Subject: Slim wing servo for our glider range

Hello,

We sell model gliders and light aeroplanes under our own brand and want a slim digital servo for flaps and ailerons. Fliers judge a servo by how firmly it holds the surface, so free play at the arm must stay under 1 degree. We expect to order 20,000 a year.

At 7.4 V it must give 0.43 N m at stall and turn at 375 degrees per second; the supply runs from 6.0 to 7.4 V. Our linkages use 1 mm wire, 11.1 mm from the output axis, and a surface may pull there with 1 kg for long spells. We need at least 120 degrees of travel.

It drops into our existing trays: an opening of 30.5 x 11.3 mm, with 2 mm screws 37.4 mm apart in standard grommets for 4.5 mm holes. Wings are thin, so allow at most 22 mm below the lugs' underside and 18 mm above it, arm and screw included. Mass must stay under 23 g with lead and plug. The output must also take our existing arms, which have a 25-tooth, 4.9 mm serration and an M2.5 screw. The plug is the usual keyed three-pole type at 2.54 mm pitch, supply in the middle. Commands are 1520 microsecond pulses or our two-way serial bus.

Wing bays get damp with dew and reach 60 °C in a parked car, but see no running water. Hard landings break gears, so our service desk must be able to change a gear set without soldering.

We are aiming for 24 euros ex works, tooling apart. The contract maker is a small precision moulding and gear shop. Its finest gear hob is module 0.3, and it can't finish a hardened bore under 3 mm.

Regards,
Product manager, flight accessories

## Design

**What the tray leaves for a gear train**

The opening is 11.3 mm wide, so I make the case 10.8 x 30.0 mm, which leaves 0.25 mm all round. With 0.8 mm walls the gear room is about 9.2 mm across. That width governs nearly everything.

The output needs 0.43 N m at stall and 375 deg/s, or 62.5 rpm. Peak power is a quarter of the product: 0.25 x 0.43 x 6.54 = 0.70 W. With 60% efficiency through the gears, the motor must give about 1.2 W. A brushless motor would last longer, but it needs six switches instead of four and a way to sense its rotor. At 24 euros I take a bought brushed motor. A round 10 mm can is too wide for the lower room, so it is a flat-sided one, 8 x 10 x 14 mm. It stands upright at the end away from the output. Lying down, it would need a right-angle mesh, which a spur hob can't cut.

Behind bridge and lead the motor stalls at 2.9 mN m, and it runs at 15,600 rpm with the train's drag. A ratio of 249.5 gives 2.9 x 249.5 x 0.6 = 434 mN m and 15,600 / 249.5 = 62.5 rpm.

Four meshes would need about 4:1 each, or 8:32 teeth. At module 0.3 such a wheel is 9.9 mm across and doesn't fit. Five meshes do: 8:26, 8:27, 9:26, 8:27 and 12:28. The largest wheel, on the output, is 8.82 mm across and clears the walls by 0.12 mm.

A shaft for each compound gear, all in line, would put motor and output 26.9 mm apart, too long once the motor and output wheel are added. I stack the four compound gears alternately on two fixed pins instead. Motor and output are then 16.35 mm apart. The wheels lie 0.35 mm apart along the pins.

**Gears that survive the last two meshes**

At stall the output wheel carries 0.43 N m / 4.2 mm = 102 N at its teeth. The mesh before it carries about 50 N, with a tenth lost between them. I estimate about 2,000 MPa on the flanks of both, still to be tested. So the compound gears' four pinions, the third and fourth wheels and the output's teeth are case-hardened 16MnCr5. The first wheel sees about 2.5 N and can be brass; the second is 42CrMo4 as sold. Both save a hardening step.

A hob can't run out against a wheel, so each compound gear is a hobbed pinion pressed into a separate wheel. The shop's limit on hard bores means that the pinions are sized before hardening and gauged afterwards. Some will be rejected. The fourth wheel's 3.2 mm bore can be ground. The third's 2.2 mm can't, so its press is 0.02 mm where the others have 0.015.

The main pin bears both mesh forces, about 150 N. As a simple beam 6.75 mm long, a 1.49 mm pin sees roughly 450 MPa; the other pin's 1.19 mm would double that. Both are bought hardened and ground. They are pressed into brass sockets in the deck and slip into brass bushes in the roof, all four moulded in.

**An output shaft with a long stance**

The arm's serration is 4.9 mm across and must pass through the upper bearing, so that bearing has a 5 mm bore: 5 x 8 x 2 mm. For the lower one I first consider a recess in the output wheel's underside. That leaves 2.8 mm between the bearings' centres, and about 170 N on a small bearing rated at 74 N. In the deck the two stand 10 mm apart, and the lower one, 2.5 x 6 x 1.8 mm, sees about 49 N with the pushrod 11.1 mm out.

The upper bearing is still the weak point. The pushrod's 39 N acts 15.5 mm above the lower bearing and puts 60 N on the upper; the teeth press with 102 / cos 20° = 109 N, 7.5 mm above it, which adds 82 N. That is up to 142 N against a rating of about 120 N. A 9 mm bearing would leave only 0.2 mm of plastic beside the main pin's bush, so the overload near stall stays open. Before release that bush must be made slimmer, to make room for a bearing rated above this load.

The output gear is one piece with spline, stop vane and sensor tang. Milling the vane from bar 20,000 times a year doesn't suit the price, so the blank is metal injection moulded, teeth included, as a hob would run into the vane. Then it is tapped, hardened on the wheel and ground on its journals. The vane meets two posts on the deck at 90 degrees each way.

A 5 kilohm potentiometer sits under the deck on the output axis. A moulded acetal coupler is pressed onto its shaft and grips the tang between two sprung jaws, so there is no play at the sensor.

**Three case parts, opened from below**

The case splits into a top with the lugs, a middle with the gear deck, and a bottom cover. All are moulded in PBT-GF30. Nylon would be tougher, but it swells in damp air and would move the gear centres. The horn has no centres to keep and is PA6-GF30. The long walls have 0.5 degrees of draft.

One 0.8 mm board lies flat under the motor and potentiometer, which are soldered straight through it. Only the flat three-core lead needs wiring. It leaves low at the output end through a soft sleeve, which the closing case squeezes onto it. When the output has stood for 2 s under full drive, the firmware drops to 25% duty, about 0.3 W in the winding.

If the firmware hung at stall, about 5 W would stay in the winding and could start a fire. A fuse in the motor's line would add resistance and cost torque, which has no margin. So the board must get a small timer chip, outside the controller; the model doesn't have it yet. It is to keep the bridge on only while the firmware's main loop pulses it, each time after the check for a stall. When no pulse has come for 0.1 s, it is to turn all four switches off. Only the gears' drag then holds the surface, until the controller runs again.

Assembly runs along the output axis. Lower bearing and pins go into the deck, then the motor from below and the gears from above, alternately from the fast end. The output gear and roof follow. Potentiometer, board, sleeve and cover go on from below, and four 1.4 x 20 mm screws hold the stack. To change gears, the service desk takes off the horn and the four screws and lifts the roof. Nothing is unsoldered, and the tang's single flat lets the output gear back in one way only.

**Against the brief**

- Stall torque 0.43 N m and 375 deg/s at 7.4 V: just reached by calculation, with no margin and on an assumed 60% efficiency; to be tested. At 6.0 V it is weaker and slower.
- 1 kg at 11.1 mm: 0.11 N m, a quarter of stall; heating to be tested.
- Travel: met, 180 degrees between stops.
- Free play: estimated at 0.8 degrees, to be tested.
- Opening: met by the case, 30.0 x 10.8 mm. The servo goes in tilted, lead end first, and the soft sleeve must give a little; to be tried in a tray.
- Screws and grommets: met, 4.5 mm holes 37.4 mm apart.
- Depth below the lugs: met, 19.2 mm. Height above: met, 16.4 mm with the shaft's end play taken up.
- Mass: 20.5 g by calculation with about 45 mm of lead outside the case, which leaves 2.5 g for a longer lead; to be weighed.
- Serration, arm screw, wire hole and plug: met, with 25 teeth on 4.9 mm, M2.5, a 1.2 mm hole for the 1 mm wire at 11.1 mm, and three keyed poles at 2.54 mm, supply in the middle.
- Both command types: provided for on one signal wire, to be tested.
- Dew and 60 °C: to be tested. The seams have no seals.
- Gear change without soldering: met for the compound gears and the output gear, missed for the brass pinion, which stays on the motor, and that is soldered in. Question to the buyer: may a gear set leave out this pinion? If not, the motor must plug into the board before release. Still to be worked out for that is a contact for its two terminals that fits the 1.2 mm under the board; the model doesn't have it.
- 20,000 a year: the moulds and gear steps suit it; the yield of hardened bores is to be tested.
- 24 euros: not costed. Brushed motor, moulded output blank and two unhardened wheels serve it.

Other weak spots: a pushrod in the innermost hole raises the upper bearing's stall load to about 190 N; the stronger bearing must carry that too, or the horn must lose its two inner holes. The 8:27 meshes have little tooth overlap, so the pin centres must be held closely in the moulds. There is no fuse. The timer chip, once added, is meant to catch firmware that hangs, which is to be tested on a stalled servo before release. It won't catch firmware that runs on but misses the stall: then about 5 W stays in the winding and can start a fire, so each firmware version must pass a stall test before it is released.

design.py (build123d, millimetres) builds the pieces and their assembly, and ends with product, the parts list, where each made piece names the folder of its shop programs. Its other words: bodies: what moves as one, the first standing still; joins: how the copies of a body hold; joints: a tree, each at 0 in the pose drawn; stops: copies that meet at the end of a range; couples: gears, screws, belts and cables; cables: drawn only; order: each copy with the way it comes from, and how far; show: about six seconds of the product at work; stands: false if it is held, hung or bolted down; mounted: what a wall, door or bench holds; part_of: the larger machine; yearly: how many are made in a year; spec: the ratings, loads, sizes and flows of such a product; drives: what moves each axis; tools: tool points with their payload. Part 1 of 2:

FILE: design.py
"""Slim digital RC servo: 7.4 V, 0.43 N m, 375 deg/s, five metal spur meshes and two ball bearings."""
import math
from collections import namedtuple

from build123d import *


# ---------------------------------------------------------------- case, outside
CASE_L, CASE_W, CASE_H = 30.0, 10.8, 29.0
CORNER_R = 0.9
WALL = 0.8
DRAFT = 0.5
SEAM_BREAK = 0.08  # edge break along both seams
FLANK_GAP = 0.04  # play at the seams' sloped flanks
FOOT_X, FOOT_H = 12.8, 0.2  # the underside stands on a shallow middle pad
SKIRT_Z, LOW_SEAM_Z = 3.7, 7.2  # lower seam: along the sides, and at the ends
SKIRT_X, LOW_SEAM_X = 9.2, 10.75
DECK_Z, LEG_Z = 18.1, 15.8  # upper seam: along the sides, and under the corner legs
LEG_X, LEG_Y, LEG_RUN = 11.3, 1.65, 1.2
LEG_INSET = 0.1  # so the upper seam's line runs on round the corners
NICK_X, NICK_L, NICK_H, NICK_DEPTH = -2.6, 2.2, 0.15, 0.3  # a nick in the cover's rim, on one side
ROOF_Z, ROOF_EDGE_R = 27.9, 0.18
BEVEL_L, BEVEL_H, BEVEL_R = 3.2, 2.6, 1.0  # over the motor
END_BEVEL_L, END_BEVEL_H = 1.8, 2.2  # under the horn, at the lead's end
STEP_X, STEP_Z, STEP_RUN, STEP_R = 2.55, 28.6, 0.3, 0.4
BOSS_D = 9.6  # round the upper bearing
ROOTED = 0.3  # frame, pips and boss start this far down in the roof
FRAME_X, FRAME_L, FRAME_H, FRAME_RIM = -6.95, 6.5, 0.2, 0.4
LABEL_L, LABEL_W, LABEL_T, LABEL_R = 5.5, 9.6, 0.15, 0.2
PIP_A_D, PIP_A_H, PIP_B_D, PIP_B_H = 2.0, 0.15, 2.5, 0.55
LUG_SPAN, LUG_W, LUG_T, LUG_Z, LUG_R = 42.2, 10.6, 1.8, 20.1, 0.8  # LUG_Z: middle plane
LUG_PITCH, LUG_HOLE_D, LUG_SLOT_W = 37.4, 4.5, 2.5  # for standard mini servo grommets and 2 mm screws
LUG_PAD_X, LUG_PAD_Y, LUG_PAD_H, LUG_EDGE_R = 15.7, 2.1, 0.15, 0.12
OUTPUT_X = 8.1

# ---------------------------------------------------------------- gear train, 249.5:1
Gear = namedtuple("Gear", "teeth shift topping easing", defaults=[0.0, 0.0])  # topping: taken off the tip circle, to leave a land; easing: more backlash
MODULE = 0.3
PRESSURE_ANGLE, BACKLASH = 20, 0.01  # each tooth is thinned by BACKLASH; with PIN_PLAY that leaves 0.8 deg at the horn
SMALL_PINION = MOTOR_PINION = Gear(8, 0.5, 0.1)
WHEELS = {1: Gear(26, -0.5, easing=0.03), 2: Gear(27, -0.5), 3: Gear(26, -0.5), 4: Gear(27, -0.5)}  # the first runs free wherever the motor seats in its hole
PINIONS = {1: SMALL_PINION, 2: Gear(9, 0.5, 0.1), 3: SMALL_PINION, 4: Gear(12, 0.3)}  # nine teeth leave a rim round the main pin
OUTPUT_GEAR = Gear(28, -0.3)


def centres(pinion, wheel):
    return MODULE * (pinion.teeth + wheel.teeth) / 2


def tip_d(gear):
    return MODULE * (gear.teeth + 2 + 2 * gear.shift) - gear.topping


def lean(height):
    """How far a drafted wall moves over this height."""
    return height * math.tan(math.radians(DRAFT))


PIN_B_X = OUTPUT_X - centres(PINIONS[4], OUTPUT_GEAR)
PIN_A_X = PIN_B_X - centres(PINIONS[3], WHEELS[4])
MOTOR_X = PIN_A_X - centres(MOTOR_PINION, WHEELS[1])
GEAR_X = {1: PIN_A_X, 2: PIN_B_X, 3: PIN_A_X, 4: PIN_B_X}
WHEEL_Z = {1: 18.35, 2: 19.4, 3: 20.35, 4: 21.6}  # 0.35 apart, 0.09 more than the largest end play
WHEEL_T = {1: 0.7, 2: 0.6, 3: 0.9, 4: 1.5}
WHEEL_BORE = {1: 2.0, 2: 2.3, 3: 2.2, 4: 3.2}
STUB_PRESS = {1: 0.015, 2: 0.015, 3: 0.02, 4: 0.015}  # the third wheel's bore grows in the quench and is too small to grind
STUB_PROUD, STUB_LEAD, WHEEL_LEAD, BORE_LEAD = 0.05, 0.08, 0.12, 0.08
FOOT_Z = {stage: z - STUB_PROUD for stage, z in WHEEL_Z.items()}  # ground lower end of each pinion
HEAD_Z = {1: FOOT_Z[3], 2: FOOT_Z[4], 3: 23.35, 4: 25.95}  # its ground upper end
END_PLAY = 0.15  # of each gear stack (0.04 to 0.26) and of the output shaft
PIN_A_D, PIN_A_L, PIN_B_D, PIN_B_L = 1.2, 8.0, 1.5, 11.0  # B is the main pin, which bears 150 N at stall
PIN_PLAY, PIN_PRESS = 0.01, 0.02  # the pins are ground PIN_PLAY under size: free in gears and roof bushes, tight in the deck's sockets
CLOSE_IN = 0.01  # the second and third pinion are bored over size, as their steel wheels close the thin stubs
GEAR_BORE = {1: PIN_A_D, 2: PIN_B_D + CLOSE_IN, 3: PIN_A_D + CLOSE_IN, 4: PIN_B_D}
# brass seats of the pins: the head stands proud and takes the gears' thrust; waist and collar are moulded in
Bush = namedtuple("Bush", "bore lead head_d head_h waist_d collar_d sunk")
FLANGE_PROUD, WAIST_L = 0.2, 0.5
ROOF_BUSH_A = Bush(PIN_A_D, 0.3, 2.8, FLANGE_PROUD, 2.1, 2.4, 1.6)
ROOF_BUSH_B = Bush(PIN_B_D, 0.2, 2.9, FLANGE_PROUD, 2.3, 2.6, 1.0)
DECK_SOCKET_A = Bush(PIN_A_D - PIN_PLAY - PIN_PRESS, BORE_LEAD, 2.8, FOOT_Z[1] - DECK_Z, 2.1, 2.4, 0.8)
DECK_SOCKET_B = Bush(PIN_B_D - PIN_PLAY - PIN_PRESS, BORE_LEAD, 2.15, FOOT_Z[2] - DECK_Z, 2.15, 2.6, 1.8)  # its neck rises past the first wheel
MOTOR_PINION_Z, MOTOR_PINION_L = 18.3, 1.2

# ---------------------------------------------------------------- output shaft
OUT_Z, OUT_T = 23.45, 2.5
LOWER_BEARING, UPPER_BEARING = (2.5, 6.0, 1.8), (5.0, 8.0, 2.0)  # 682X and MR85: bore, outside, width
LOWER_BEARING_Z, UPPER_BEARING_Z = DECK_Z - LOWER_BEARING[2], 26.2  # one in the deck, one in the roof
RING_T, CAGE_SINK, RING_GAP = 0.4, 0.2, 0.03
RING_PRESS, CRUSH_RIBS, CRUSH_RIB_R, CRUSH = 0.024, 6, 0.3, 0.05  # in both bearing seats
SHANK_D, SHANK_LEAN, SHOULDER_D = 3.3, 0.02, 5.7  # the shank passes the second and fourth wheel; the 682X asks for a shoulder of 3.1
SPLINE_TEETH, SPLINE_D, SPLINE_ROOT_D, SPLINE_Z, SHAFT_TOP_Z = 25, 4.9, 4.45, 29.2, 32.2
SPLINE_PLAY, SPLINE_GRIP, GRIP_EVERY = 0.01, 0.04, 5  # every fifth groove of the horn is tight, so it pushes on snugly
TAP_L, TAP_DRILL_D, TAP_DRILL_L = 4.8, 2.05, 5.8  # M2.5 for the horn screw
VANE_T, VANE_R, VANE_Z = 1.8, 4.3, 18.4  # the stop is a vane along the shank
TANG_D, TANG_FLAT, TANG_Z, TANG_L = 2.3, 0.55, 16.2, 1.8  # TANG_FLAT: its one flat, from the axis
COUPLER_D, COUPLER_Z, COUPLER_L, COUPLER_HUB_L, COUPLER_PRESS = 4.0, 11.9, 4.0, 1.5, 0.04
JAW_W, JAW_ARC, JAW_GRIP, JAW_RELIEF, JAW_LEAD = 2.6, 110, 0.05, 0.05, 0.3  # the jaws press with 3.2 N and slide at 1.3 N
JAW_T = (COUPLER_D - TANG_D) / 2
TRAVEL = 90  # degrees each way to the stops
LEAD_IN = 0.15

# ---------------------------------------------------------------- horn
HORN_Z, HORN_T, HORN_TIP_R, HORN_TAPER, HORN_CROTCH_R, HORN_EDGE_R = 33.5, 1.6, 2.0, 7, 1.2, 0.15  # HORN_Z: top face
HORN_HOLE_D, HORN_HOLE_R, HORN_HOLE_PITCH, HORN_HOLES = 1.2, 6.1, 2.5, 3
HORN_REACH = HORN_HOLE_R + (HORN_HOLES - 1) * HORN_HOLE_PITCH
RING_D, RING_BORE, RING_H, RING_LEAN, SEAT_SINK = 7.4, 5.7, 0.85, 0.15, 0.2  # the ring thickens toward its root so that it fills
GUSSET_W, GUSSET_L, RING_EDGE_R = 0.5, 0.7, 0.08
HUB_D, HUB_Z = 7.0, 29.3
HORN_SCREW_D, HORN_SCREW_L, HORN_SCREW_HOLE, HORN_SCREW_TURN = 2.5, 5.0, 2.7, 12

# ---------------------------------------------------------------- case, inside
ROOM_R, CHANNEL_W, ROOM_FILLET = 5.05, 2.8, 0.25  # both ends of the room follow the motor's can; a channel thins each end wall
CEILING_Z, ROOF_PAD_X, ROOF_BOSS_D, SHAFT_HOLE_D, PIN_HOLE_TOP_Z = 27.0, 3.3, 4.2, 6.2, 27.5
DECK_UNDER_Z, MOTOR_FACE_Z, SOCKET_BOSS_D = 16.6, 17.0, 4.4
SEAT_BOSS_D, SEAT_BOSS_Z, WELL_D, WELL_BORE = 7.6, 15.2, 6.8, 5.05  # lower bearing above, potentiometer below
POST_Y, POST_L, POST_H, POST_FOOT_L, POST_FOOT_H = 3.1, 1.9, 2.1, 4.0, 1.0  # stop posts; their feet pass under the second wheel
LIP_X, LIP_L, LIP_T, LIP_H, LIP_PLAY, LIP_LEAD = -6.3, 1.8, 0.9, 2.5, 0.05, 0.25  # they guide the top case before the pins meet it
RIB_XS, RIB_T, RIB_Y = (-2.9, 4.5), 0.8, 3.0  # hold the board down and locate the cover
PEG_Y, PEG_L, PEG_TAPER = 3.8, 1.7, 3  # a peg on each rib finds its notch in the board before the terminals do
LEDGE_SHIFT, LEDGE_Y = 1.2, 3.4  # the cover's ledges stand beside the pegs
FLOOR_X, END_FLOOR_Z = 11.2, 1.2  # the floor is thicker over the screw heads
SCREW_X, SCREW_Y, SCREW_SEAT_Z = 13.35, 3.7, 0.75
SCREW_D, SCREW_HEAD_D, WIDE_HEAD_D, SCREW_HEAD_H, SCREW_PITCH = 1.4, 2.0, 2.5, 0.5, 0.3  # JCIS 10-70 No. 0 pan heads, types 1 and 2
SCREW_HOLE_D, PILOT_D, COUNTERBORE_D, PILOT_SPARE, SCREW_BOSS_D = 1.5, 1.2, 2.15, 0.6, 2.8
CASE_SCREW_L, MOTOR_SCREW_L, POT_SCREW_L = 20.0, 2.5, 5.0

# ---------------------------------------------------------------- electrics
MOTOR_D, MOTOR_FLATS, MOTOR_L, MOTOR_BOSS_D, MOTOR_BOSS_H = 10.0, 8.0, 14.0, 3.3, 0.7
MOTOR_SHAFT_D, MOTOR_KNURL_D, MOTOR_SCREW_Y, MOTOR_TAP_L = 1.0, 1.08, 2.9, 2.0
ARMATURE_D, ARMATURE_L, MOTOR_TAB_Y, MOTOR_TAB_L = 6.0, 8.5, 2.8, 1.5
MOTOR_KEY_X, MOTOR_KEY_D, MOTOR_KEY_H = -3.4, 1.0, 0.5  # a peg under the deck enters a hole in the motor's face: it fits one way round
TAB_W, TAB_T = 0.8, 0.3
POT_D, POT_H, POT_PILOT_D, POT_PILOT_H, POT_SHAFT_D, POT_FLAT = 8.0, 4.0, 5.0, 1.2, 1.5, 0.4
POT_FACE_Z = 10.5
POT_EAR, POT_EAR_T, POT_EAR_W = (PIN_B_X - OUTPUT_X, 0), 1.5, 2.8  # ear's hole from the output axis
POT_PIN_X, POT_PIN_D, POT_PIN_L, POT_PITCH = -2.4, 0.5, 5.0, 1.8  # its three pins go straight through the board
BOARD_Z, BOARD_T, BOARD_W, BOARD_END_R, BOARD_PLAY = 2.0, 0.8, 8.5, 4.85, 0.1
BOARD_NOTCH_Y, BOARD_NOTCH_W, DRIVER_HOLE_D = 4.0, 1.0, 2.4  # a screwdriver reaches the potentiometer's screw through the hole
LEAD_PAD_X, PAD_PITCH, WIRE_HOLE_D, POT_HOLE_D, TAB_HOLE_D = 9.4, 1.3, 0.6, 0.9, 1.2
CORE_D, CORE_PITCH, LEAD_Z = 1.1, 1.15, 6.0
LEAD_CREST = (47.0, 6.7)  # x, z where the lead starts to fall to the plug
SLEEVE_TIP_X, SLEEVE_TIP, SLEEVE_ROOT = 21.9, (4.8, 2.3), (6.0, 3.2)  # width, height
NOTCH_W, NOTCH_H, NOTCH_R, FLANGE_T, FLANGE_H = 4.4, 2.4, 0.3, 0.7, 4.4
NECK_SQUEEZE, LEAD_GRIP = 0.3, 0.1  # the closed case squeezes the sleeve's neck onto the lead
PLUG_X, PLUG_L, PLUG_W, PLUG_H, PLUG_PITCH = 61.0, 14.0, 7.9, 2.6, 2.54
CONTACT_W, CONTACT_L, CONTACT_X = 1.6, 11.0, 2.0

BOARD_TOP_Z = BOARD_Z + BOARD_T
WAIST_Z = (LOW_SEAM_Z + LEG_Z) / 2  # the middle case's screw holes are drafted both ways from here
POT_Z = POT_FACE_Z - POT_H
POT_SCREW_AT = (OUTPUT_X + POT_EAR[0], POT_EAR[1])
END_FACE_X = CASE_L / 2 - lean(DECK_Z - LEAD_Z)  # the end wall where the lead leaves
CORNERS = [(sx * SCREW_X, sy * SCREW_Y) for sx in (-1, 1) for sy in (-1, 1)]
ROOF_BUSH_Z = {PIN_A_X: HEAD_Z[3] + END_PLAY + FLANGE_PROUD, PIN_B_X: HEAD_Z[4] + END_PLAY + FLANGE_PROUD}
DECK_SOCKETS = {DECK_SOCKET_A: Location((PIN_A_X, 0, DECK_Z)), DECK_SOCKET_B: Location((PIN_B_X, 0, DECK_Z))}
ROOF_BUSHES = {sizes: Location((x, 0, ROOF_BUSH_Z[x]), (180, 0, 0)) for sizes, x in ((ROOF_BUSH_A, PIN_A_X), (ROOF_BUSH_B, PIN_B_X))}
UP = (Align.CENTER, Align.CENTER, Align.MIN)
DOWN = (Align.CENTER, Align.CENTER, Align.MAX)


# ================================================================ shared outlines
def level(z):
    return Plane.XY.offset(z)


def polar(radius, radians):
    return (radius * math.cos(radians), radius * math.sin(radians))


def gear_outline(gear):
    """Involute spur teeth, the first one on +X."""
    alpha = math.radians(PRESSURE_ANGLE)
    pitch_r = MODULE * gear.teeth / 2
    base_r, tip_r = pitch_r * math.cos(alpha), tip_d(gear) / 2
    root_r = pitch_r + MODULE * (gear.shift - 1.25)
    thickness = MODULE * (math.pi / 2 + 2 * gear.shift * math.tan(alpha)) - BACKLASH - gear.easing

    def half_angle(radius):
        roll = math.acos(min(base_r / radius, 1))
        return thickness / (2 * pitch_r) + math.tan(alpha) - alpha - math.tan(roll) + roll

    start_r = max(base_r, root_r)
    radii = [start_r + (tip_r - start_r) * (i / 4) ** 1.5 for i in range(5)]
    step = 2 * math.pi / gear.teeth
    with BuildSketch() as outline:
        with BuildLine():
            for tooth in range(gear.teeth):
                mid = tooth * step
                for side in (-1, 1):
                    flank = [polar(r, mid + side * half_angle(r)) for r in radii]
                    Spline(*flank)
                    if root_r < base_r:
                        Line(polar(root_r, mid + side * half_angle(root_r)), flank[0])
                RadiusArc(polar(tip_r, mid - half_angle(tip_r)), polar(tip_r, mid + half_angle(tip_r)), -tip_r)
                RadiusArc(polar(root_r, mid + half_angle(root_r)), polar(root_r, mid + step - half_angle(root_r)), -root_r)
        make_face()
    return outline.sketch


def spline_outline(play=0.0, grip=0.0):
    """The output serration: V teeth with a land at tip and root. Most are play over size, some are grip under it."""
    step = 2 * math.pi / SPLINE_TEETH
    tooth = [(SPLINE_ROOT_D, -0.38), (SPLINE_D, -0.12), (SPLINE_D, 0.12), (SPLINE_ROOT_D, 0.38)]
    fits = [play if i % GRIP_EVERY else -grip for i in range(SPLINE_TEETH)]
    with BuildSketch() as outline:
        Polygon(*[polar((d + fit) / 2, (i + part) * step) for i, fit in enumerate(fits) for d, part in tooth], align=None)
    return outline.sketch


def d_shape(diameter, flat):
    """A circle with one flat, which faces +Y at this distance from the centre."""
    with BuildSketch() as outline:
        Circle(diameter / 2)
        with Locations((0, flat)):
            Rectangle(diameter, diameter, align=(Align.CENTER, Align.MIN), mode=Mode.SUBTRACT)
    return outline.sketch


def flatted(diameter, flats):
    """A circle with two flats, facing +Y and -Y."""
    with BuildSketch() as outline:
        Circle(diameter / 2)
        Rectangle(diameter + 1, flats, mode=Mode.INTERSECT)
    return outline.sketch


def lower_skin():
    """The outside of middle case and bottom cover, drafted down from the upper seam."""
    with BuildPart() as skin:
        with BuildSketch(level(DECK_Z)):
            RectangleRounded(CASE_L, CASE_W, CORNER_R)
        extrude(amount=-DECK_Z, taper=DRAFT)
    return skin.part


def under_low_seam(gap=0.0):
    """All that lies below the stepped lower seam."""
    half = [(SKIRT_X + gap, SKIRT_Z), (LOW_SEAM_X + gap, LOW_SEAM_Z), (2 * CASE_L, LOW_SEAM_Z), (2 * CASE_L, -CASE_H)]
    with BuildPart() as zone:
        with BuildSketch(Plane.XZ):
            Polygon(*[(-x, z) for x, z in half], *half[::-1], align=None)
        extrude(amount=CASE_L, both=True)
    return zone.part


def leg_zones(gap=0.0):
    """The four corners in which the top case reaches below the upper seam."""
    with BuildPart() as zone:
        for z, run in ((DECK_Z, gap), (LEG_Z, LEG_RUN + gap)):
            with BuildSketch(level(z)):
                with Locations((LEG_X + run, LEG_Y + run)):
                    Rectangle(CASE_L - run, CASE_L - run, align=Align.MIN)
        loft(ruled=True)
        # inside each leg a boss stands round the screw
        with Locations((SCREW_X, SCREW_Y, LEG_Z)):
            Cone(SCREW_BOSS_D / 2 - gap, SCREW_BOSS_D / 2 - gap + lean(DECK_Z - LEG_Z), DECK_Z - LEG_Z, align=UP)
        mirror(about=Plane.XZ)
        mirror(about=Plane.YZ)
    return zone.part


def room(mouth_z, end_z, half_width, half_length, lead_channel_w=CHANNEL_W):
    """The hollow of a case part, drafted from its mouth."""
    depth = end_z - mouth_z
    with BuildPart() as hollow:
        with BuildSketch(level(mouth_z)):
            SlotCenterToCenter(2 * abs(MOTOR_X), 2 * (ROOM_R + lean(abs(depth))))
        extrude(amount=depth, taper=DRAFT)
        with BuildSketch(level(mouth_z)):
            Rectangle(CASE_L, 2 * half_width)
        extrude(amount=depth, taper=DRAFT, mode=Mode.INTERSECT)
        for side, width in ((-1, CHANNEL_W), (1, lead_channel_w)):
            with BuildSketch(level(mouth_z)):
                with Locations((side * half_length / 2, 0)):
                    Rectangle(half_length, width)
            extrude(amount=depth, taper=DRAFT)
        fillet(hollow.edges() - hollow.faces().sort_by_distance((0, 0, mouth_z))[0].edges(), ROOM_FILLET)
    return hollow.part


def neck_notch():
    """The notch for the sleeve's neck in the cover's end wall."""
    with BuildPart() as notch:
        with BuildSketch(Plane.YZ.offset(CASE_L / 2 - 3)):
            with Locations((0, LEAD_Z - NOTCH_H / 2)):
                RectangleRounded(NOTCH_W, CASE_H, NOTCH_R, align=(Align.CENTER, Align.MIN))
        extrude(amount=CASE_L)
    return notch.part


def bush_shank(sizes):
    """The part of a bush or socket that is moulded into the case, toward -Z; the plastic closes behind its collar."""
    with BuildPart() as shank:
        Cylinder(sizes.waist_d / 2, WAIST_L, align=DOWN)
        with Locations((0, 0, -WAIST_L)):
            Cylinder(sizes.collar_d / 2, sizes.sunk - WAIST_L, align=DOWN)
    return shank.part


def bearing_seat(bearing, depth):
    """From its mouth toward +Z. Crush ribs take up the scatter of the moulding."""
    radius = bearing[1] / 2
    with BuildPart() as seat:
        with BuildSketch():
            Circle(radius - RING_PRESS / 2)
            with PolarLocations(radius + CRUSH_RIB_R - CRUSH, CRUSH_RIBS, start_angle=30):
                Circle(CRUSH_RIB_R, mode=Mode.SUBTRACT)
        extrude(amount=depth)
        Cone(radius + CRUSH, radius - 2 * CRUSH, 2 * LEAD_IN, align=UP)
    return seat.part


def on_outside(edge, inset=0.2):
    """True for an edge that lies all along the case's upright outer faces."""
    def depth(p):
        dx, dy = abs(p.X) - (CASE_L / 2 - CORNER_R), abs(p.Y) - (CASE_W / 2 - CORNER_R)
        return CORNER_R - (math.hypot(dx, dy) if dx > 0 and dy > 0 else max(dx, dy))
    return all(abs(depth(edge @ t)) < inset for t in (0, 0.5, 1))


# ================================================================ case
def make_top_case():
    bevel_top, bevel_foot = (BEVEL_L - CASE_L / 2, ROOF_Z), (-CASE_L / 2 - BEVEL_L, ROOF_Z - 2 * BEVEL_H)
    end_top, end_foot = (CASE_L / 2 - END_BEVEL_L, STEP_Z), (CASE_L / 2 + END_BEVEL_L, STEP_Z - 2 * END_BEVEL_H)
    with BuildPart() as case:
        # shell: upright to the lugs' middle plane, drafted above it
        with BuildSketch(level(LUG_Z)) as plan:
            RectangleRounded(CASE_L, CASE_W, CORNER_R)
        extrude(amount=CASE_H - LUG_Z, taper=DRAFT)
        extrude(plan.sketch, amount=DECK_Z - LUG_Z)
        chamfer(case.edges().group_by(Axis.Z)[0], SEAM_BREAK)
        # roof line: a bevel at each end, a step over the output
        with BuildSketch(Plane.XZ) as side:
            Polygon((bevel_foot[0], 0), (end_foot[0], 0), end_foot, end_top, (STEP_X + STEP_RUN, STEP_Z), (STEP_X, ROOF_Z), bevel_top, bevel_foot, align=None)
            for corner, radius in ((bevel_top, BEVEL_R), ((STEP_X + STEP_RUN, STEP_Z), STEP_R), (end_top, STEP_R)):
                fillet(side.vertices().sort_by_distance((*corner, 0))[0], radius)
        extrude(amount=CASE_W, both=True, mode=Mode.INTERSECT)
        fillet([e for e in case.edges() if on_outside(e) and e.bounding_box().min.Z > ROOF_Z - BEVEL_H - 0.1], ROOF_EDGE_R)
        # label frame, pips over the gear pins, bearing boss
        with BuildSketch(level(ROOF_Z - ROOTED)):
            with Locations((FRAME_X, 0)):
                RectangleRounded(FRAME_L, CASE_W - 2 * lean(CASE_H - LUG_Z), FRAME_RIM)
        extrude(amount=FRAME_H + ROOTED)
        for x, d, top, edge in ((PIN_A_X, PIP_A_D, ROOF_Z + PIP_A_H, 0.1), (PIN_B_X, PIP_B_D, ROOF_Z + PIP_B_H, 0.35), (OUTPUT_X, BOSS_D, CASE_H, 0.3)):
            with BuildPart(Plane(origin=(x, 0, top))) as pip:
                Cylinder(d / 2, top - ROOF_Z + ROOTED, align=DOWN)
                fillet(pip.edges().sort_by(Axis.Z)[-1], edge)
        with BuildSketch(level(ROOF_Z)):
            with Locations((FRAME_X, 0)):
                Rectangle(FRAME_L - 2 * FRAME_RIM, LABEL_W + 0.2)
        extrude(amount=1, mode=Mode.SUBTRACT)
        # lugs: both prongs are raised and round-edged; the root, and the land between it and the hole, lie lower
        with BuildSketch(level(LUG_Z)) as lugs:
            RectangleRounded(LUG_SPAN, LUG_W, LUG_R)
        extrude(amount=LUG_T / 2 - LUG_PAD_H, both=True)
        with BuildPart() as prongs:
            extrude(lugs.sketch, amount=LUG_T / 2, both=True)
            fillet(prongs.edges().filter_by(Plane.XY), LUG_EDGE_R)
            with BuildSketch(level(LUG_Z)):
                Rectangle(2 * LUG_PAD_X, CASE_W)
                Rectangle(LUG_PITCH, 2 * LUG_PAD_Y)
            extrude(amount=LUG_T, both=True, mode=Mode.SUBTRACT)
        with BuildSketch(level(LUG_Z)):
            with PolarLocations(LUG_PITCH / 2, 2):
                Circle(LUG_HOLE_D / 2)
                Rectangle(LUG_HOLE_D, LUG_SLOT_W, align=(Align.MIN, Align.CENTER))
        extrude(amount=LUG_T, both=True, mode=Mode.SUBTRACT)
        # corner legs
        with BuildPart():
            with BuildSketch(level(DECK_Z)):
                RectangleRounded(CASE_L - 2 * LEG_INSET, CASE_W - 2 * LEG_INSET, CORNER_R - LEG_INSET)
            extrude(amount=LEG_Z - DECK_Z, taper=DRAFT)
            add(leg_zones(FLANK_GAP), mode=Mode.INTERSECT)
        # gear room, less the pad for the bearing and the bosses for the bushes
        with BuildPart(mode=Mode.SUBTRACT):
            add(room(LEG_Z, CEILING_Z, CASE_W / 2 - WALL + lean(DECK_Z - LEG_Z), CASE_L / 2 - WALL))
            with BuildSketch(Plane.XZ):
                Polygon(*[(x, z - 1.4 * WALL) for x, z in (bevel_foot, bevel_top)], (bevel_top[0] + BEVEL_L, ROOF_Z + BEVEL_H - 1.4 * WALL), (bevel_foot[0], CASE_H), align=None)
                Polygon(*[(x, z - 1.8 * WALL) for x, z in (end_top, end_foot)], (end_foot[0], CASE_H), align=None)
            extrude(amount=CASE_W, both=True, mode=Mode.SUBTRACT)
            with BuildSketch(level(ROOF_BUSH_Z[PIN_B_X])):
                Polygon((ROOF_PAD_X, -2), (ROOF_PAD_X + 3, -5), (CASE_L, -5), (CASE_L, 5), (ROOF_PAD_X + 3, 5), (ROOF_PAD_X, 2), align=None)
            extrude(amount=2, mode=Mode.SUBTRACT)
            for x, z in ROOF_BUSH_Z.items():
                with Locations((x, 0, z)):
                    Cone(ROOF_BOSS_D / 2, ROOF_BOSS_D / 2 + 2 * lean(5), 5, align=UP, mode=Mode.SUBTRACT)
        for sizes, place in ROOF_BUSHES.items():
            with Locations(place):
                add(bush_shank(sizes), mode=Mode.SUBTRACT)
                Cylinder(sizes.bore / 2, PIN_HOLE_TOP_Z - place.position.Z, align=DOWN, mode=Mode.SUBTRACT)
        # seat of the upper bearing
        seat_z = ROOF_BUSH_Z[PIN_B_X]
        with Locations((OUTPUT_X, 0, seat_z)):
            add(bearing_seat(UPPER_BEARING, UPPER_BEARING_Z + UPPER_BEARING[2] - seat_z), mode=Mode.SUBTRACT)
            Cylinder(SHAFT_HOLE_D / 2, CASE_H, align=UP, mode=Mode.SUBTRACT)
        # pilot holes for the case screws
        with Locations(*[(x, y, LEG_Z) for x, y in CORNERS]):
            Cylinder(PILOT_D / 2, SCREW_SEAT_Z + CASE_SCREW_L + PILOT_SPARE - LEG_Z, align=UP, mode=Mode.SUBTRACT)
    return case.part


def make_middle_case():
    inner_y = CASE_W / 2 - lean(DECK_Z - SKIRT_Z) - WALL
    guide_y = CASE_W / 2 - WALL - LIP_PLAY
    with BuildPart() as case:
        add(lower_skin())
        add(under_low_seam(), mode=Mode.SUBTRACT)
        chamfer([e for e in case.edges() if on_outside(e) and e.bounding_box().max.Z < LOW_SEAM_Z + 0.1], SEAM_BREAK)
        add(leg_zones(), mode=Mode.SUBTRACT)
        chamfer([e for e in case.edges() if on_outside(e, 0.05) and e.bounding_box().min.Z > LEG_Z - 0.1], SEAM_BREAK)
        # room for motor, potentiometer and board; the deck is thinner over the motor
        with BuildPart(mode=Mode.SUBTRACT):
            add(room(SKIRT_Z, MOTOR_FACE_Z, inner_y, CASE_L / 2 - lean(DECK_Z - SKIRT_Z) - WALL))
            with BuildSketch(level(DECK_UNDER_Z)):
                with Locations((MOTOR_X + ROOM_R - 0.7, 0)):
                    Rectangle(CASE_L, CASE_W, align=(Align.MIN, Align.CENTER))
                with Locations((MOTOR_X, 0)):
                    Circle(ROOM_R + 0.05, mode=Mode.SUBTRACT)
            extrude(amount=1, mode=Mode.SUBTRACT)
            with Locations((MOTOR_X + MOTOR_KEY_X, 0, MOTOR_FACE_Z)):
                Cone(MOTOR_KEY_D / 2 - 0.1, MOTOR_KEY_D / 2, MOTOR_KEY_H, align=DOWN, mode=Mode.SUBTRACT)
            # boss round the lower bearing and the main pin's socket, well for the coupler, and the post for the potentiometer's ear with its web
            with BuildSketch(level(SEAT_BOSS_Z)):
                with Locations((OUTPUT_X, 0)):
                    Circle(SEAT_BOSS_D / 2)
                SlotCenterPoint(((OUTPUT_X + PIN_B_X) / 2, 0), (PIN_B_X, 0), SOCKET_BOSS_D)
            extrude(amount=DECK_Z - SEAT_BOSS_Z, mode=Mode.SUBTRACT)
            with BuildSketch(level(POT_FACE_Z)):
                with Locations((OUTPUT_X, 0)):
                    Circle(WELL_D / 2)
                    SlotCenterPoint((POT_EAR[0] / 2, POT_EAR[1] / 2), POT_EAR, RIB_T)
                with Locations(POT_SCREW_AT):
                    Circle(SCREW_BOSS_D / 2)
            extrude(amount=DECK_Z - POT_FACE_Z, taper=-DRAFT, mode=Mode.SUBTRACT)
        # pocket for the upper edge of the sleeve's flange
        with Locations((END_FACE_X - WALL, 0, LEAD_Z)):
            Box(3, NOTCH_W + 0.1, FLANGE_H + 0.2, align=(Align.MAX, Align.CENTER, Align.CENTER), mode=Mode.SUBTRACT)
        # four ribs reach down to the board, inside the cover's walls
        rib_depth = inner_y - LIP_PLAY - RIB_Y
        with BuildSketch(level(BOARD_TOP_Z)):
            with Locations(*[(x, side * (RIB_Y + rib_depth / 2)) for x in RIB_XS for side in (-1, 1)]):
                Rectangle(RIB_T, rib_depth)
        extrude(amount=SKIRT_Z - BOARD_TOP_Z + 0.1)
        peg_depth = inner_y - LIP_PLAY - PEG_Y
        with BuildSketch(level(BOARD_TOP_Z)):
            with Locations(*[(x, side * (PEG_Y + peg_depth / 2)) for x in RIB_XS for side in (-1, 1)]):
                Rectangle(RIB_T, peg_depth)
        extrude(amount=-PEG_L, taper=PEG_TAPER)
        with BuildPart():
            grown = lean(DECK_Z - SKIRT_Z)
            with BuildSketch(level(DECK_Z - 0.5)):
                with Locations(*[(x, side * (RIB_Y - grown + 1)) for x in RIB_XS for side in (-1, 1)]):
                    Rectangle(RIB_T + 2 * grown, 2)
            extrude(amount=SKIRT_Z - DECK_Z + 0.5, taper=DRAFT)
            add(under_low_seam(), mode=Mode.SUBTRACT)
        # stop posts for the output's vane; their outer faces locate the top case's walls
        face_x = OUTPUT_X - VANE_T / 2
        for side in (-1, 1):
            with BuildSketch(Plane.XZ.offset(side * POST_Y)):
                with Locations((face_x, DECK_Z)):
                    Rectangle(POST_L, POST_H, align=(Align.MAX, Align.MIN))
                    Rectangle(POST_FOOT_L, POST_FOOT_H, align=(Align.MAX, Align.MIN))
            extrude(amount=side * (guide_y - POST_Y))
        # lips that locate the top case's walls at the motor's end
        with BuildSketch(level(DECK_Z)):
            with Locations(*[(LIP_X, side * (guide_y - LIP_T / 2)) for side in (-1, 1)]):
                Rectangle(LIP_L, LIP_T)
        extrude(amount=LIP_H, taper=1)
        chamfer(case.edges().group_by(Axis.Z)[-1], LIP_LEAD)
        # seats and holes in the deck
        for sizes, place in DECK_SOCKETS.items():
            with Locations(place):
                add(bush_shank(sizes), mode=Mode.SUBTRACT)
        with Locations((MOTOR_X, 0, DECK_Z)):
            Cylinder(MOTOR_BOSS_D / 2 + 0.02, 2, align=DOWN, mode=Mode.SUBTRACT)
            with GridLocations(0, 2 * MOTOR_SCREW_Y, 1, 2):
                Cylinder(SCREW_HOLE_D / 2, 2, align=DOWN, mode=Mode.SUBTRACT)
        with Locations(Location((OUTPUT_X, 0, DECK_Z), (180, 0, 0))):
            add(bearing_seat(LOWER_BEARING, DECK_Z - LOWER_BEARING_Z), mode=Mode.SUBTRACT)
        with Locations((OUTPUT_X, 0, POT_FACE_Z)):
            Cone(WELL_BORE / 2, WELL_BORE / 2 - lean(DECK_Z - POT_FACE_Z), DECK_Z - POT_FACE_Z, align=UP, mode=Mode.SUBTRACT)
            Cone(WELL_BORE / 2 + LEAD_IN, WELL_BORE / 2 - LEAD_IN, 2 * LEAD_IN, align=UP, mode=Mode.SUBTRACT)
        with Locations((*POT_SCREW_AT, POT_FACE_Z)):
            Cylinder(PILOT_D / 2, POT_SCREW_L - POT_EAR_T + PILOT_SPARE, align=UP, mode=Mode.SUBTRACT)
        with Locations(*[(x, y, WAIST_Z) for x, y in CORNERS]):
            Cone(SCREW_HOLE_D / 2, SCREW_HOLE_D / 2 + lean(5), 5, align=UP, mode=Mode.SUBTRACT)
            Cone(SCREW_HOLE_D / 2 + lean(5), SCREW_HOLE_D / 2, 5, align=DOWN, mode=Mode.SUBTRACT)
    return case.part


def make_bottom_cover():
    with BuildPart() as cover:
        add(lower_skin())
        add(under_low_seam(FLANK_GAP), mode=Mode.INTERSECT)
        with BuildSketch():
            Rectangle(2 * CASE_L, CASE_L)
            Rectangle(2 * FOOT_X, CASE_L, mode=Mode.SUBTRACT)
        extrude(amount=FOOT_H, mode=Mode.SUBTRACT)
        add(neck_notch(), mode=Mode.SUBTRACT)
        with Locations((NICK_X, -CASE_W / 2, SKIRT_Z)):
            Box(NICK_L, 2 * NICK_DEPTH, 2 * NICK_H, mode=Mode.SUBTRACT)
        # room, with a ledge for the board beside each rib
        with BuildPart(mode=Mode.SUBTRACT):
            add(room(LOW_SEAM_Z, WALL, CASE_W / 2 - lean(DECK_Z - LOW_SEAM_Z) - WALL, END_FACE_X - WALL, NOTCH_W + 0.1))
            with BuildSketch(level(END_FLOOR_Z)):
                Rectangle(CASE_L, CASE_W)
                Rectangle(2 * FLOOR_X, CASE_W, mode=Mode.SUBTRACT)
            extrude(amount=-END_FLOOR_Z, mode=Mode.SUBTRACT)
            with BuildSketch(level(BOARD_Z - BOARD_PLAY)):
                with Locations(*[(x + LEDGE_SHIFT, side * (LEDGE_Y + 1)) for x in RIB_XS for side in (-1, 1)]):
                    Rectangle(RIB_T + 0.2, 2)
            extrude(amount=-BOARD_Z, mode=Mode.SUBTRACT)
        # counterbored holes for the case screws
        with Locations(*CORNERS):
            Cone(SCREW_HOLE_D / 2, SCREW_HOLE_D / 2 + lean(DECK_Z), DECK_Z, align=UP, mode=Mode.SUBTRACT)
            Cylinder(COUNTERBORE_D / 2, SCREW_SEAT_Z, align=UP, mode=Mode.SUBTRACT)
    return cover.part


def make_label():
    with BuildPart() as label:
        with BuildSketch():
            RectangleRounded(LABEL_L, LABEL_W, LABEL_R)
        extrude(amount=LABEL_T)
    return label.part


def make_cable_sleeve():
    """Along +X from the case's end face, about the lead's centre line."""
    with BuildPart() as sleeve:
        for x, (width, height) in ((0, SLEEVE_ROOT), (SLEEVE_TIP_X - END_FACE_X, SLEEVE_TIP)):
            with BuildSketch(Plane.YZ.offset(x)):
                RectangleRounded(width, height, 0.42 * height)
        loft(ruled=True)
        fillet(sleeve.faces().sort_by(Axis.X)[-1].edges(), 0.25)
        # neck in the wall's notch, flange behind the wall
        with BuildSketch(Plane.YZ):
            RectangleRounded(NOTCH_W, NOTCH_H + NECK_SQUEEZE, NOTCH_R)
        extrude(amount=-WALL - 0.05)
        with BuildSketch(Plane.YZ.offset(-WALL - 0.05)):
            RectangleRounded(NOTCH_W, FLANGE_H, NOTCH_R)
        extrude(amount=-FLANGE_T)
        with BuildSketch(Plane.YZ):
            SlotCenterToCenter(2 * CORE_PITCH, CORE_D - LEAD_GRIP)
        extrude(amount=SLEEVE_TIP_X, both=True, mode=Mode.SUBTRACT)
    return sleeve.part


# ================================================================ horn and output shaft
def make_horn():
    """Origin on the axis, in the arms' top face."""
    taper = math.radians(HORN_TAPER)
    touch = (HORN_REACH + HORN_TIP_R * math.sin(taper), HORN_TIP_R * math.cos(taper))
    root_y = touch[1] + touch[0] * math.tan(taper)
    with BuildPart() as horn:
        with BuildSketch(mode=Mode.PRIVATE) as arm:
            with BuildLine():
                Polyline(touch, (0, root_y), (0, -root_y), (touch[0], -touch[1]))
                ThreePointArc((touch[0], -touch[1]), (HORN_REACH + HORN_TIP_R, 0), touch)
            make_face()
        with BuildSketch() as cross:
            with PolarLocations(0, 4):
                add(arm.sketch)
            fillet(cross.vertices().sort_by_distance((0, 0, 0))[:4], HORN_CROTCH_R)
        extrude(amount=-HORN_T)
        fillet(horn.edges().filter_by(Plane.XY), HORN_EDGE_R)
        # ring round the screw head, with a gusset between each two arms
        Cone(RING_D / 2, RING_D / 2 - RING_LEAN, RING_H, align=UP)
        fillet(horn.edges().sort_by(Axis.Z)[-1], RING_EDGE_R)
        for quarter in range(4):
            with BuildSketch(Plane.XZ.rotated((0, 0, 45 + 90 * quarter))):
                Polygon((RING_BORE / 2, 0), (RING_D / 2 + GUSSET_L, 0), (RING_D / 2 - RING_LEAN, RING_H - 0.1), (RING_BORE / 2, RING_H - 0.1), align=None)
            extrude(amount=GUSSET_W / 2, both=True)
        with Locations((0, 0, -SEAT_SINK)):
            Cone(RING_BORE / 2, RING_BORE / 2 + 1.5 * RING_LEAN, RING_H + SEAT_SINK, align=UP, mode=Mode.SUBTRACT)
        # splined hub
        with Locations((0, 0, HUB_Z - HORN_Z)):
            Cone(HUB_D / 2 - 0.05, HUB_D / 2, HORN_Z - HORN_T - HUB_Z, align=UP)
            Cone(SPLINE_D / 2 + LEAD_IN, SPLINE_D / 2 - 0.35, LEAD_IN + 0.35, align=UP, mode=Mode.SUBTRACT)
        with BuildSketch(level(SHAFT_TOP_Z - HORN_Z)):
            add(spline_outline(SPLINE_PLAY, SPLINE_GRIP))
        extrude(amount=HUB_Z - SHAFT_TOP_Z, mode=Mode.SUBTRACT)
        Hole(HORN_SCREW_HOLE / 2)
        with PolarLocations(HORN_REACH - HORN_HOLE_PITCH * (HORN_HOLES - 1) / 2, 4):
            with GridLocations(HORN_HOLE_PITCH, 0, HORN_HOLES, 1):
                Hole(HORN_HOLE_D / 2)
    return horn.part


def make_output_gear(stock=0.0):
    """Origin in the wheel's underside. stock: left on both journals for grinding"""
    vane_h = OUT_Z - VANE_Z
    with BuildPart() as gear:
        extrude(gear_outline(OUTPUT_GEAR), amount=OUT_T)
        Cylinder(SHOULDER_D / 2, UPPER_BEARING_Z - END_PLAY - OUT_Z, align=UP)
        Cylinder(UPPER_BEARING[0] / 2 + stock, SPLINE_Z - OUT_Z, align=UP)
        # 25-tooth spline with a chamfered end
        with BuildPart(level(SPLINE_Z - OUT_Z)):
            with BuildSketch(level(SPLINE_Z - OUT_Z)):
                add(spline_outline())
            extrude(amount=SHAFT_TOP_Z - SPLINE_Z)
            Cone(SPLINE_D / 2 + SHAFT_TOP_Z - SPLINE_Z - 0.3, SPLINE_D / 2 - 0.3, SHAFT_TOP_Z - SPLINE_Z, align=UP, mode=Mode.INTERSECT)
        # shank, whose end stands on the lower bearing's inner ring; lower journal; tang with one flat
        Cone(SHANK_D / 2, SHANK_D / 2 + SHANK_LEAN, OUT_Z - DECK_Z, align=DOWN)
        Cylinder(LOWER_BEARING[0] / 2 + stock, OUT_Z - TANG_Z, align=DOWN)
        chamfer(gear.edges().sort_by(Axis.Z)[0], 0.08 + stock)
        with BuildSketch(level(TANG_Z - OUT_Z)):
            add(d_shape(TANG_D, TANG_FLAT))
        extrude(amount=-TANG_L)
        chamfer(gear.edges().group_by(Axis.Z)[0], LEAD_IN)
        # stop vane
        with BuildSketch(level(-vane_h)):
            Circle(VANE_R - lean(vane_h))
            Rectangle(2 * VANE_R, VANE_T - 2 * lean(POST_H), align=(Align.MIN, Align.CENTER), mode=Mode.INTERSECT)
        extrude(amount=vane_h, taper=-DRAFT)
        # blind M2.5 hole for the horn screw
        with Locations((0, 0, SHAFT_TOP_Z - OUT_Z)):
            Cylinder(HORN_SCREW_D / 2, TAP_L, align=DOWN, mode=Mode.SUBTRACT)
            Cylinder(TAP_DRILL_D / 2, TAP_DRILL_L, align=DOWN, mode=Mode.SUBTRACT)
            with Locations((0, 0, -TAP_DRILL_L)):
                Cone(0, TAP_DRILL_D / 2, 0.3 * TAP_DRILL_D, align=DOWN, mode=Mode.SUBTRACT)
    return gear.part


def jaw_section(face):
    """A jaw of the coupler in the plane x = 0: only its throat touches the tang, whose face lies this far out along +Y."""
    with BuildSketch(Plane.YZ) as section:
        Polygon((face + JAW_RELIEF, COUPLER_HUB_L), (face + JAW_T, COUPLER_HUB_L), (face + JAW_T, COUPLER_L),
                (face + JAW_LEAD, COUPLER_L), (face - JAW_GRIP, COUPLER_L - JAW_LEAD), align=None)
    return section.sketch


def make_coupler():
    """The hub is pressed onto the potentiometer's shaft. The output's tang slides between two sprung jaws, a flat and a hollow one:
    it goes in one way round only, and turns the wiper without play and without thrust"""
    with BuildPart() as coupler:
        Cylinder(COUPLER_D / 2, COUPLER_HUB_L, align=UP)
        extrude(d_shape(POT_SHAFT_D - COUPLER_PRESS, POT_FLAT - COUPLER_PRESS / 2), amount=COUPLER_HUB_L, mode=Mode.SUBTRACT)
        chamfer(coupler.faces().sort_by(Axis.Z)[0].inner_wires().edges(), LEAD_IN)
        extrude(jaw_section(TANG_FLAT), amount=JAW_W / 2, both=True)
        revolve(jaw_section(TANG_D / 2).rotate(Axis.Z, 180 - JAW_ARC / 2), Axis.Z, JAW_ARC)
    return coupler.part


# ================================================================ gear train
def stub_length(stage):
    return WHEEL_Z[stage] + WHEEL_T[stage] - FOOT_Z[stage]


def pinion_length(stage):
    return HEAD_Z[stage] - FOOT_Z[stage]


def wheel(stage):
    with BuildPart() as part:
        extrude(gear_outline(WHEELS[stage]), amount=WHEEL_T[stage])
        with Locations((0, 0, WHEEL_T[stage])):
            CounterSinkHole(WHEEL_BORE[stage] / 2, WHEEL_BORE[stage] / 2 + WHEEL_LEAD, counter_sink_angle=90)
    return part.part


def pinion(stage):
    """A turned blank with teeth all along it. The teeth's roots serrate the ground stub, which is pressed into the wheel."""
    with BuildPart() as part:
        Cylinder((WHEEL_BORE[stage] + STUB_PRESS[stage]) / 2, stub_length(stage), align=UP)
        chamfer(part.edges().sort_by(Axis.Z)[0], STUB_LEAD)
        with Locations((0, 0, stub_length(stage))):
            Cylinder(tip_d(PINIONS[stage]), pinion_length(stage) - stub_length(stage), align=UP)
        extrude(gear_outline(PINIONS[stage]), amount=pinion_length(stage), mode=Mode.INTERSECT)
        with Locations(Plane.XY.rotated((180, 0, 0))):
            CounterSinkHole(GEAR_BORE[stage] / 2, GEAR_BORE[stage] / 2 + BORE_LEAD, counter_sink_angle=90)
    return part.part


def make_wheel_1():
    return wheel(1)


def make_wheel_2():
    return wheel(2)


def make_wheel_3():
    return wheel(3)


def make_wheel_4():
    return wheel(4)


def make_pinion_1():
    return pinion(1)


def make_pinion_2():
    return pinion(2)


def make_pinion_3():
    return pinion(3)


def make_pinion_4():
    return pinion(4)


def make_motor_pinion():
    with BuildPart() as part:
        extrude(gear_outline(MOTOR_PINION), amount=MOTOR_PINION_L)
        Hole(MOTOR_SHAFT_D / 2)
    return part.part


def bush(sizes):
    """Origin in the plastic's face, under the head; the bore's lead-in is in the head."""
    with BuildPart() as part:
        add(bush_shank(sizes))
        Cylinder(sizes.head_d / 2, sizes.head_h, align=UP)
        with Locations((0, 0, sizes.head_h)):
            CounterSinkHole(sizes.bore / 2, sizes.bore / 2 + sizes.lead, counter_sink_angle=90)
    return part.part


def make_pin_bush():
    return bush(ROOF_BUSH_A)


def make_main_pin_bush():
    return bush(ROOF_BUSH_B)


def make_pin_socket():
    return bush(DECK_SOCKET_A)


def make_main_pin_socket():
    return bush(DECK_SOCKET_B)


# ================================================================ board
LEAD_PADS = [(LEAD_PAD_X, k * PAD_PITCH) for k in (1, 0, -1)]  # ground, supply, signal
POT_PADS = [(OUTPUT_X + POT_PIN_X, k * POT_PITCH) for k in (1, 0, -1)]  # ground, wiper, 3.3 V
MOTOR_PADS = [(MOTOR_X, k * MOTOR_TAB_Y) for k in (1, -1)]


def make_control_board():
    with BuildPart() as board:
        with BuildSketch():
            SlotCenterToCenter(2 * abs(MOTOR_X), 2 * BOARD_END_R)
            Rectangle(CASE_L, BOARD_W, mode=Mode.INTERSECT)
            for x in RIB_XS:
                for side in (-1, 1):
                    SlotCenterPoint((x, side * BOARD_W), (x, side * BOARD_NOTCH_Y), BOARD_NOTCH_W, mode=Mode.SUBTRACT)
        extrude(amount=BOARD_T)
        with Locations(POT_SCREW_AT):
            Hole(DRIVER_HOLE_D / 2)
        with Locations(*LEAD_PADS):
            Hole(WIRE_HOLE_D / 2)
        with Locations(*POT_PADS):
            Hole(POT_HOLE_D / 2)
        with Locations(*MOTOR_PADS):
            Hole(TAB_HOLE_D / 2)
    return board.part

# ================================================================ bought parts
def make_motor_can():
    """Origin in the front face; can, magnets and brush cap as one"""
    with BuildPart() as can:
        extrude(flatted(MOTOR_D, MOTOR_FLATS), amount=-MOTOR_L)
        fillet(can.edges().group_by(Axis.Z)[-1], 0.3)
        Cylinder(MOTOR_BOSS_D / 2, MOTOR_BOSS_H, align=UP)
        chamfer(can.edges().sort_by(Axis.Z)[-1], LEAD_IN)
        with Locations((0, MOTOR_TAB_Y, -MOTOR_L), (0, -MOTOR_TAB_Y, -MOTOR_L)):
            Box(TAB_W, TAB_T, MOTOR_TAB_L, align=DOWN)
        chamfer(can.edges().group_by(Axis.Z)[0].filter_by(Axis.Y), TAB_T)
        with Locations((MOTOR_KEY_X, 0, 0)):
            Cylinder(MOTOR_KEY_D / 2 + 0.05, 2 * MOTOR_KEY_H, align=DOWN, mode=Mode.SUBTRACT)
        with Locations((0, 0, -MOTOR_L / 2)):
            Cylinder(ARMATURE_D / 2 + 0.2, ARMATURE_L + 0.4, mode=Mode.SUBTRACT)
        with Locations((0, 0, 0.5 - MOTOR_L)):
            Cylinder(MOTOR_SHAFT_D / 2 + 0.02, 2 * MOTOR_L, align=UP, mode=Mode.SUBTRACT)
        with GridLocations(0, 2 * MOTOR_SCREW_Y, 1, 2):
            Cylinder(SCREW_D / 2, MOTOR_TAP_L, align=DOWN, mode=Mode.SUBTRACT)
    return can.part


def make_motor_rotor():
    """Three-pole armature on a shaft with a knurled end"""
    with BuildPart() as rotor:
        with BuildSketch(level(-MOTOR_L / 2)):
            Circle(ARMATURE_D / 2)
            with PolarLocations(ARMATURE_D / 2, 3):
                Rectangle(ARMATURE_D / 2, 0.7, mode=Mode.SUBTRACT)
        extrude(amount=ARMATURE_L / 2, both=True)
        knurl_z = MOTOR_PINION_Z - MOTOR_FACE_Z
        with Locations((0, 0, knurl_z)):
            Cylinder(MOTOR_SHAFT_D / 2, MOTOR_L - 0.55 + knurl_z, align=DOWN)
            Cylinder(MOTOR_KNURL_D / 2, MOTOR_PINION_L, align=UP)
        chamfer(rotor.edges().sort_by(Axis.Z)[-1], 0.1)
    return rotor.part


def make_potentiometer():
    """Origin in the underside"""
    with BuildPart() as pot:
        Cylinder(POT_D / 2, POT_H, align=UP)
        Cylinder(POT_PILOT_D / 2, POT_H + POT_PILOT_H, align=UP)
        chamfer(pot.edges().sort_by(Axis.Z)[-1], LEAD_IN)
        with BuildSketch(level(POT_H - POT_EAR_T)):
            SlotCenterPoint((POT_EAR[0] / 2, POT_EAR[1] / 2), POT_EAR, POT_EAR_W)
            with Locations(POT_EAR):
                Circle(SCREW_HOLE_D / 2, mode=Mode.SUBTRACT)
        extrude(amount=POT_EAR_T)
        with Locations(*[(POT_PIN_X, k * POT_PITCH) for k in (-1, 0, 1)]):
            Cylinder(POT_PIN_D / 2, POT_PIN_L, align=DOWN)
        chamfer(pot.edges().group_by(Axis.Z)[0], LEAD_IN)
        Hole(POT_SHAFT_D / 2 + 0.02)
        with Locations((0, 0, POT_H / 2)):
            Cylinder(POT_D / 2 - 1, 0.9, mode=Mode.SUBTRACT)
    return pot.part


def make_potentiometer_shaft():
    """Wiper disc and shaft with one flat. The rear end lies open, so an anvil backs it while the coupler is pressed on"""
    flat_z = COUPLER_Z - POT_Z
    with BuildPart() as shaft:
        Cylinder(POT_SHAFT_D / 2, flat_z + COUPLER_HUB_L, align=UP)
        chamfer(shaft.edges().sort_by(Axis.Z)[-1], 0.1)
        with Locations((0, POT_FLAT, flat_z)):
            Box(POT_SHAFT_D, POT_SHAFT_D, COUPLER_L, align=(Align.CENTER, Align.MIN, Align.MIN), mode=Mode.SUBTRACT)
        with Locations((0, 0, POT_H / 2)):
            Cylinder(POT_D / 2 - 1.2, 0.8)
    return shaft.part


def inner_ring(bore, outside, width):
    with BuildPart() as ring:
        Cylinder(bore / 2 + RING_T, width, align=UP)
        Hole(bore / 2)
    return ring.part


def outer_ring(bore, outside, width):
    with BuildPart() as ring:
        Cylinder(outside / 2, width, align=UP)
        chamfer(ring.edges().filter_by(GeomType.CIRCLE), 0.1)
        Hole(outside / 2 - RING_T)
        with Locations((0, 0, CAGE_SINK)):
            Cylinder(outside / 2 - RING_T, width - 2 * CAGE_SINK, align=UP)
        Hole(bore / 2 + RING_T + RING_GAP)
    return ring.part


def make_lower_inner_ring():
    return inner_ring(*LOWER_BEARING)


def make_lower_outer_ring():
    return outer_ring(*LOWER_BEARING)


def make_upper_inner_ring():
    return inner_ring(*UPPER_BEARING)


def make_upper_outer_ring():
    return outer_ring(*UPPER_BEARING)


def ground_pin(d, length):
    with BuildPart() as pin:
        Cylinder((d - PIN_PLAY) / 2, length, align=UP)
        chamfer(pin.edges().filter_by(GeomType.CIRCLE), LEAD_IN)
    return pin.part


def make_gear_pin():
    return ground_pin(PIN_A_D, PIN_A_L)


def make_main_gear_pin():
    return ground_pin(PIN_B_D, PIN_B_L)


def pan_screw(d, length, head_d, head_h, crown_r, recess_d):
    """Cross-recessed; origin under the head, shank toward -Z."""
    with BuildPart() as screw:
        Cylinder(head_d / 2, head_h, align=UP)
        fillet(screw.edges().sort_by(Axis.Z)[-1], crown_r)
        Cylinder(d / 2, length, align=DOWN)
        chamfer(screw.edges().sort_by(Axis.Z)[0], 0.12 * d)
        with BuildPart(mode=Mode.SUBTRACT):
            with BuildSketch(level(head_h)) as cross:
                Rectangle(2 * recess_d, 0.24 * recess_d)
                Rectangle(0.24 * recess_d, 2 * recess_d)
                fillet(cross.vertices().sort_by_distance((0, 0, 0))[:4], 0.3 * recess_d)
            extrude(amount=-0.5 * recess_d)
            with Locations((0, 0, head_h)):
                Cone(0.2 * recess_d, recess_d / 2, 0.5 * recess_d, align=DOWN, mode=Mode.INTERSECT)
    return screw.part


def small_screw(length, head_d):
    return pan_screw(SCREW_D, length, head_d, SCREW_HEAD_H, crown_r=0.2, recess_d=1.3)


def make_horn_screw():
    return pan_screw(HORN_SCREW_D, HORN_SCREW_L, head_d=5.0, head_h=2.1, crown_r=1.0, recess_d=3.3)


def make_case_screw():
    return small_screw(CASE_SCREW_L, SCREW_HEAD_D)


def make_motor_screw():
    return small_screw(MOTOR_SCREW_L, SCREW_HEAD_D)


def make_potentiometer_screw():
    return small_screw(POT_SCREW_L, WIDE_HEAD_D)


def make_plug_housing():
    """Along +X from its rear face; fits a 2.54 mm header of 0.64 square pins"""
    with BuildPart() as plug:
        Box(PLUG_L, PLUG_W, PLUG_H, align=(Align.MIN, Align.CENTER, Align.CENTER))
        chamfer(plug.edges().filter_by(Axis.X), 0.25)
        with Locations((PLUG_L, -PLUG_W / 2, 0.6)):
            Box(PLUG_L / 2, 1.6, 0.7, align=(Align.MAX, Align.CENTER, Align.CENTER))  # key rib
        with GridLocations(0, PLUG_PITCH, 1, 3):
            Box(2 * (CONTACT_X + CONTACT_L), CONTACT_W, CONTACT_W, mode=Mode.SUBTRACT)
            Box(2 * PLUG_L, 0.9, 0.9, mode=Mode.SUBTRACT)
            with Locations((PLUG_L / 2, 0, 0)):
                Box(2.5, 1.2, PLUG_H, align=UP, mode=Mode.SUBTRACT)  # latch windows
    return plug.part


def make_plug_contact():
    """Crimp socket with its latch"""
    with BuildPart() as contact:
        Box(CONTACT_L, CONTACT_W, CONTACT_W, align=(Align.MIN, Align.CENTER, Align.CENTER))
        with Locations((CONTACT_L, 0, 0)):
            Box(CONTACT_L + 1, 0.64, 0.64, mode=Mode.SUBTRACT)
        with Locations((PLUG_L / 2 - CONTACT_X, 0, 0)):
            with Locations((0, 0, CONTACT_W / 2)):
                Box(2.4, 1.0, 0.3, align=UP)
    return contact.part


def meshed(gear, x, z, wheel_x):
    """A pinion's place: a gap toward the wheel that it drives."""
    return Location((x, 0, z), (0, 0, (0 if wheel_x > x else 180) + 180 / gear.teeth))


def facing(x, z, pinion_x):
    """A wheel's place: its first tooth toward the pinion that drives it."""
    return Location((x, 0, z), (0, 0, 0 if pinion_x > x else 180))


if __name__ == "__main__":
    case_screw, motor_screw, contact = make_case_screw(), make_motor_screw(), make_plug_contact()
    assembly = Compound(children=[
        Location((0, 0, 0)) * make_middle_case(),  # Middle case-1
        Location((0, 0, 0)) * make_top_case(),  # Top case-1
        Location((0, 0, 0)) * make_bottom_cover(),  # Bottom cover-1
        Location((FRAME_X, 0, ROOF_Z)) * make_label(),  # Label-1
        Location((END_FACE_X, 0, LEAD_Z)) * make_cable_sleeve(),  # Cable sleeve-1
        *[Location((x, y, SCREW_SEAT_Z), (180, 0, 0)) * case_screw for x, y in CORNERS],  # Case screw
        DECK_SOCKETS[DECK_SOCKET_A] * make_pin_socket(),  # Pin socket-1
        DECK_SOCKETS[DECK_SOCKET_B] * make_main_pin_socket(),  # Main pin socket-1
        ROOF_BUSHES[ROOF_BUSH_A] * make_pin_bush(),  # Pin bush-1
        ROOF_BUSHES[ROOF_BUSH_B] * make_main_pin_bush(),  # Main pin bush-1
        Location((PIN_A_X, 0, DECK_Z - DECK_SOCKET_A.sunk)) * make_gear_pin(),  # Gear pin-1
        Location((PIN_B_X, 0, DECK_Z - DECK_SOCKET_B.sunk)) * make_main_gear_pin(),  # Main gear pin-1
        Location((MOTOR_X, 0, MOTOR_FACE_Z)) * make_motor_can(),  # Motor can-1
        Location((MOTOR_X, 0, MOTOR_FACE_Z)) * make_motor_rotor(),  # Motor rotor-1
        *[Location((MOTOR_X, side * MOTOR_SCREW_Y, DECK_Z)) * motor_screw for side in (-1, 1)],  # Motor screw
        meshed(MOTOR_PINION, MOTOR_X, MOTOR_PINION_Z, GEAR_X[1]) * make_motor_pinion(),  # Motor pinion-1
        facing(GEAR_X[1], WHEEL_Z[1], MOTOR_X) * make_wheel_1(),  # First wheel-1
        meshed(PINIONS[1], GEAR_X[1], FOOT_Z[1], GEAR_X[2]) * make_pinion_1(),  # First pinion-1
        facing(GEAR_X[2], WHEEL_Z[2], GEAR_X[1]) * make_wheel_2(),  # Second wheel-1
        meshed(PINIONS[2], GEAR_X[2], FOOT_Z[2], GEAR_X[3]) * make_pinion_2(),  # Second pinion-1
        facing(GEAR_X[3], WHEEL_Z[3], GEAR_X[2]) * make_wheel_3(),  # Third wheel-1
        meshed(PINIONS[3], GEAR_X[3], FOOT_Z[3], GEAR_X[4]) * make_pinion_3(),  # Third pinion-1
        facing(GEAR_X[4], WHEEL_Z[4], GEAR_X[3]) * make_wheel_4(),  # Fourth wheel-1
        meshed(PINIONS[4], GEAR_X[4], FOOT_Z[4], OUTPUT_X) * make_pinion_4(),  # Fourth pinion-1
        Location((OUTPUT_X, 0, OUT_Z)) * make_output_gear(),  # Output gear-1
        Location((OUTPUT_X, 0, COUPLER_Z)) * make_coupler(),  # Coupler-1
        Location((OUTPUT_X, 0, LOWER_BEARING_Z)) * make_lower_inner_ring(),  # Lower bearing inner ring-1
        Location((OUTPUT_X, 0, LOWER_BEARING_Z)) * make_lower_outer_ring(),  # Lower bearing outer ring-1
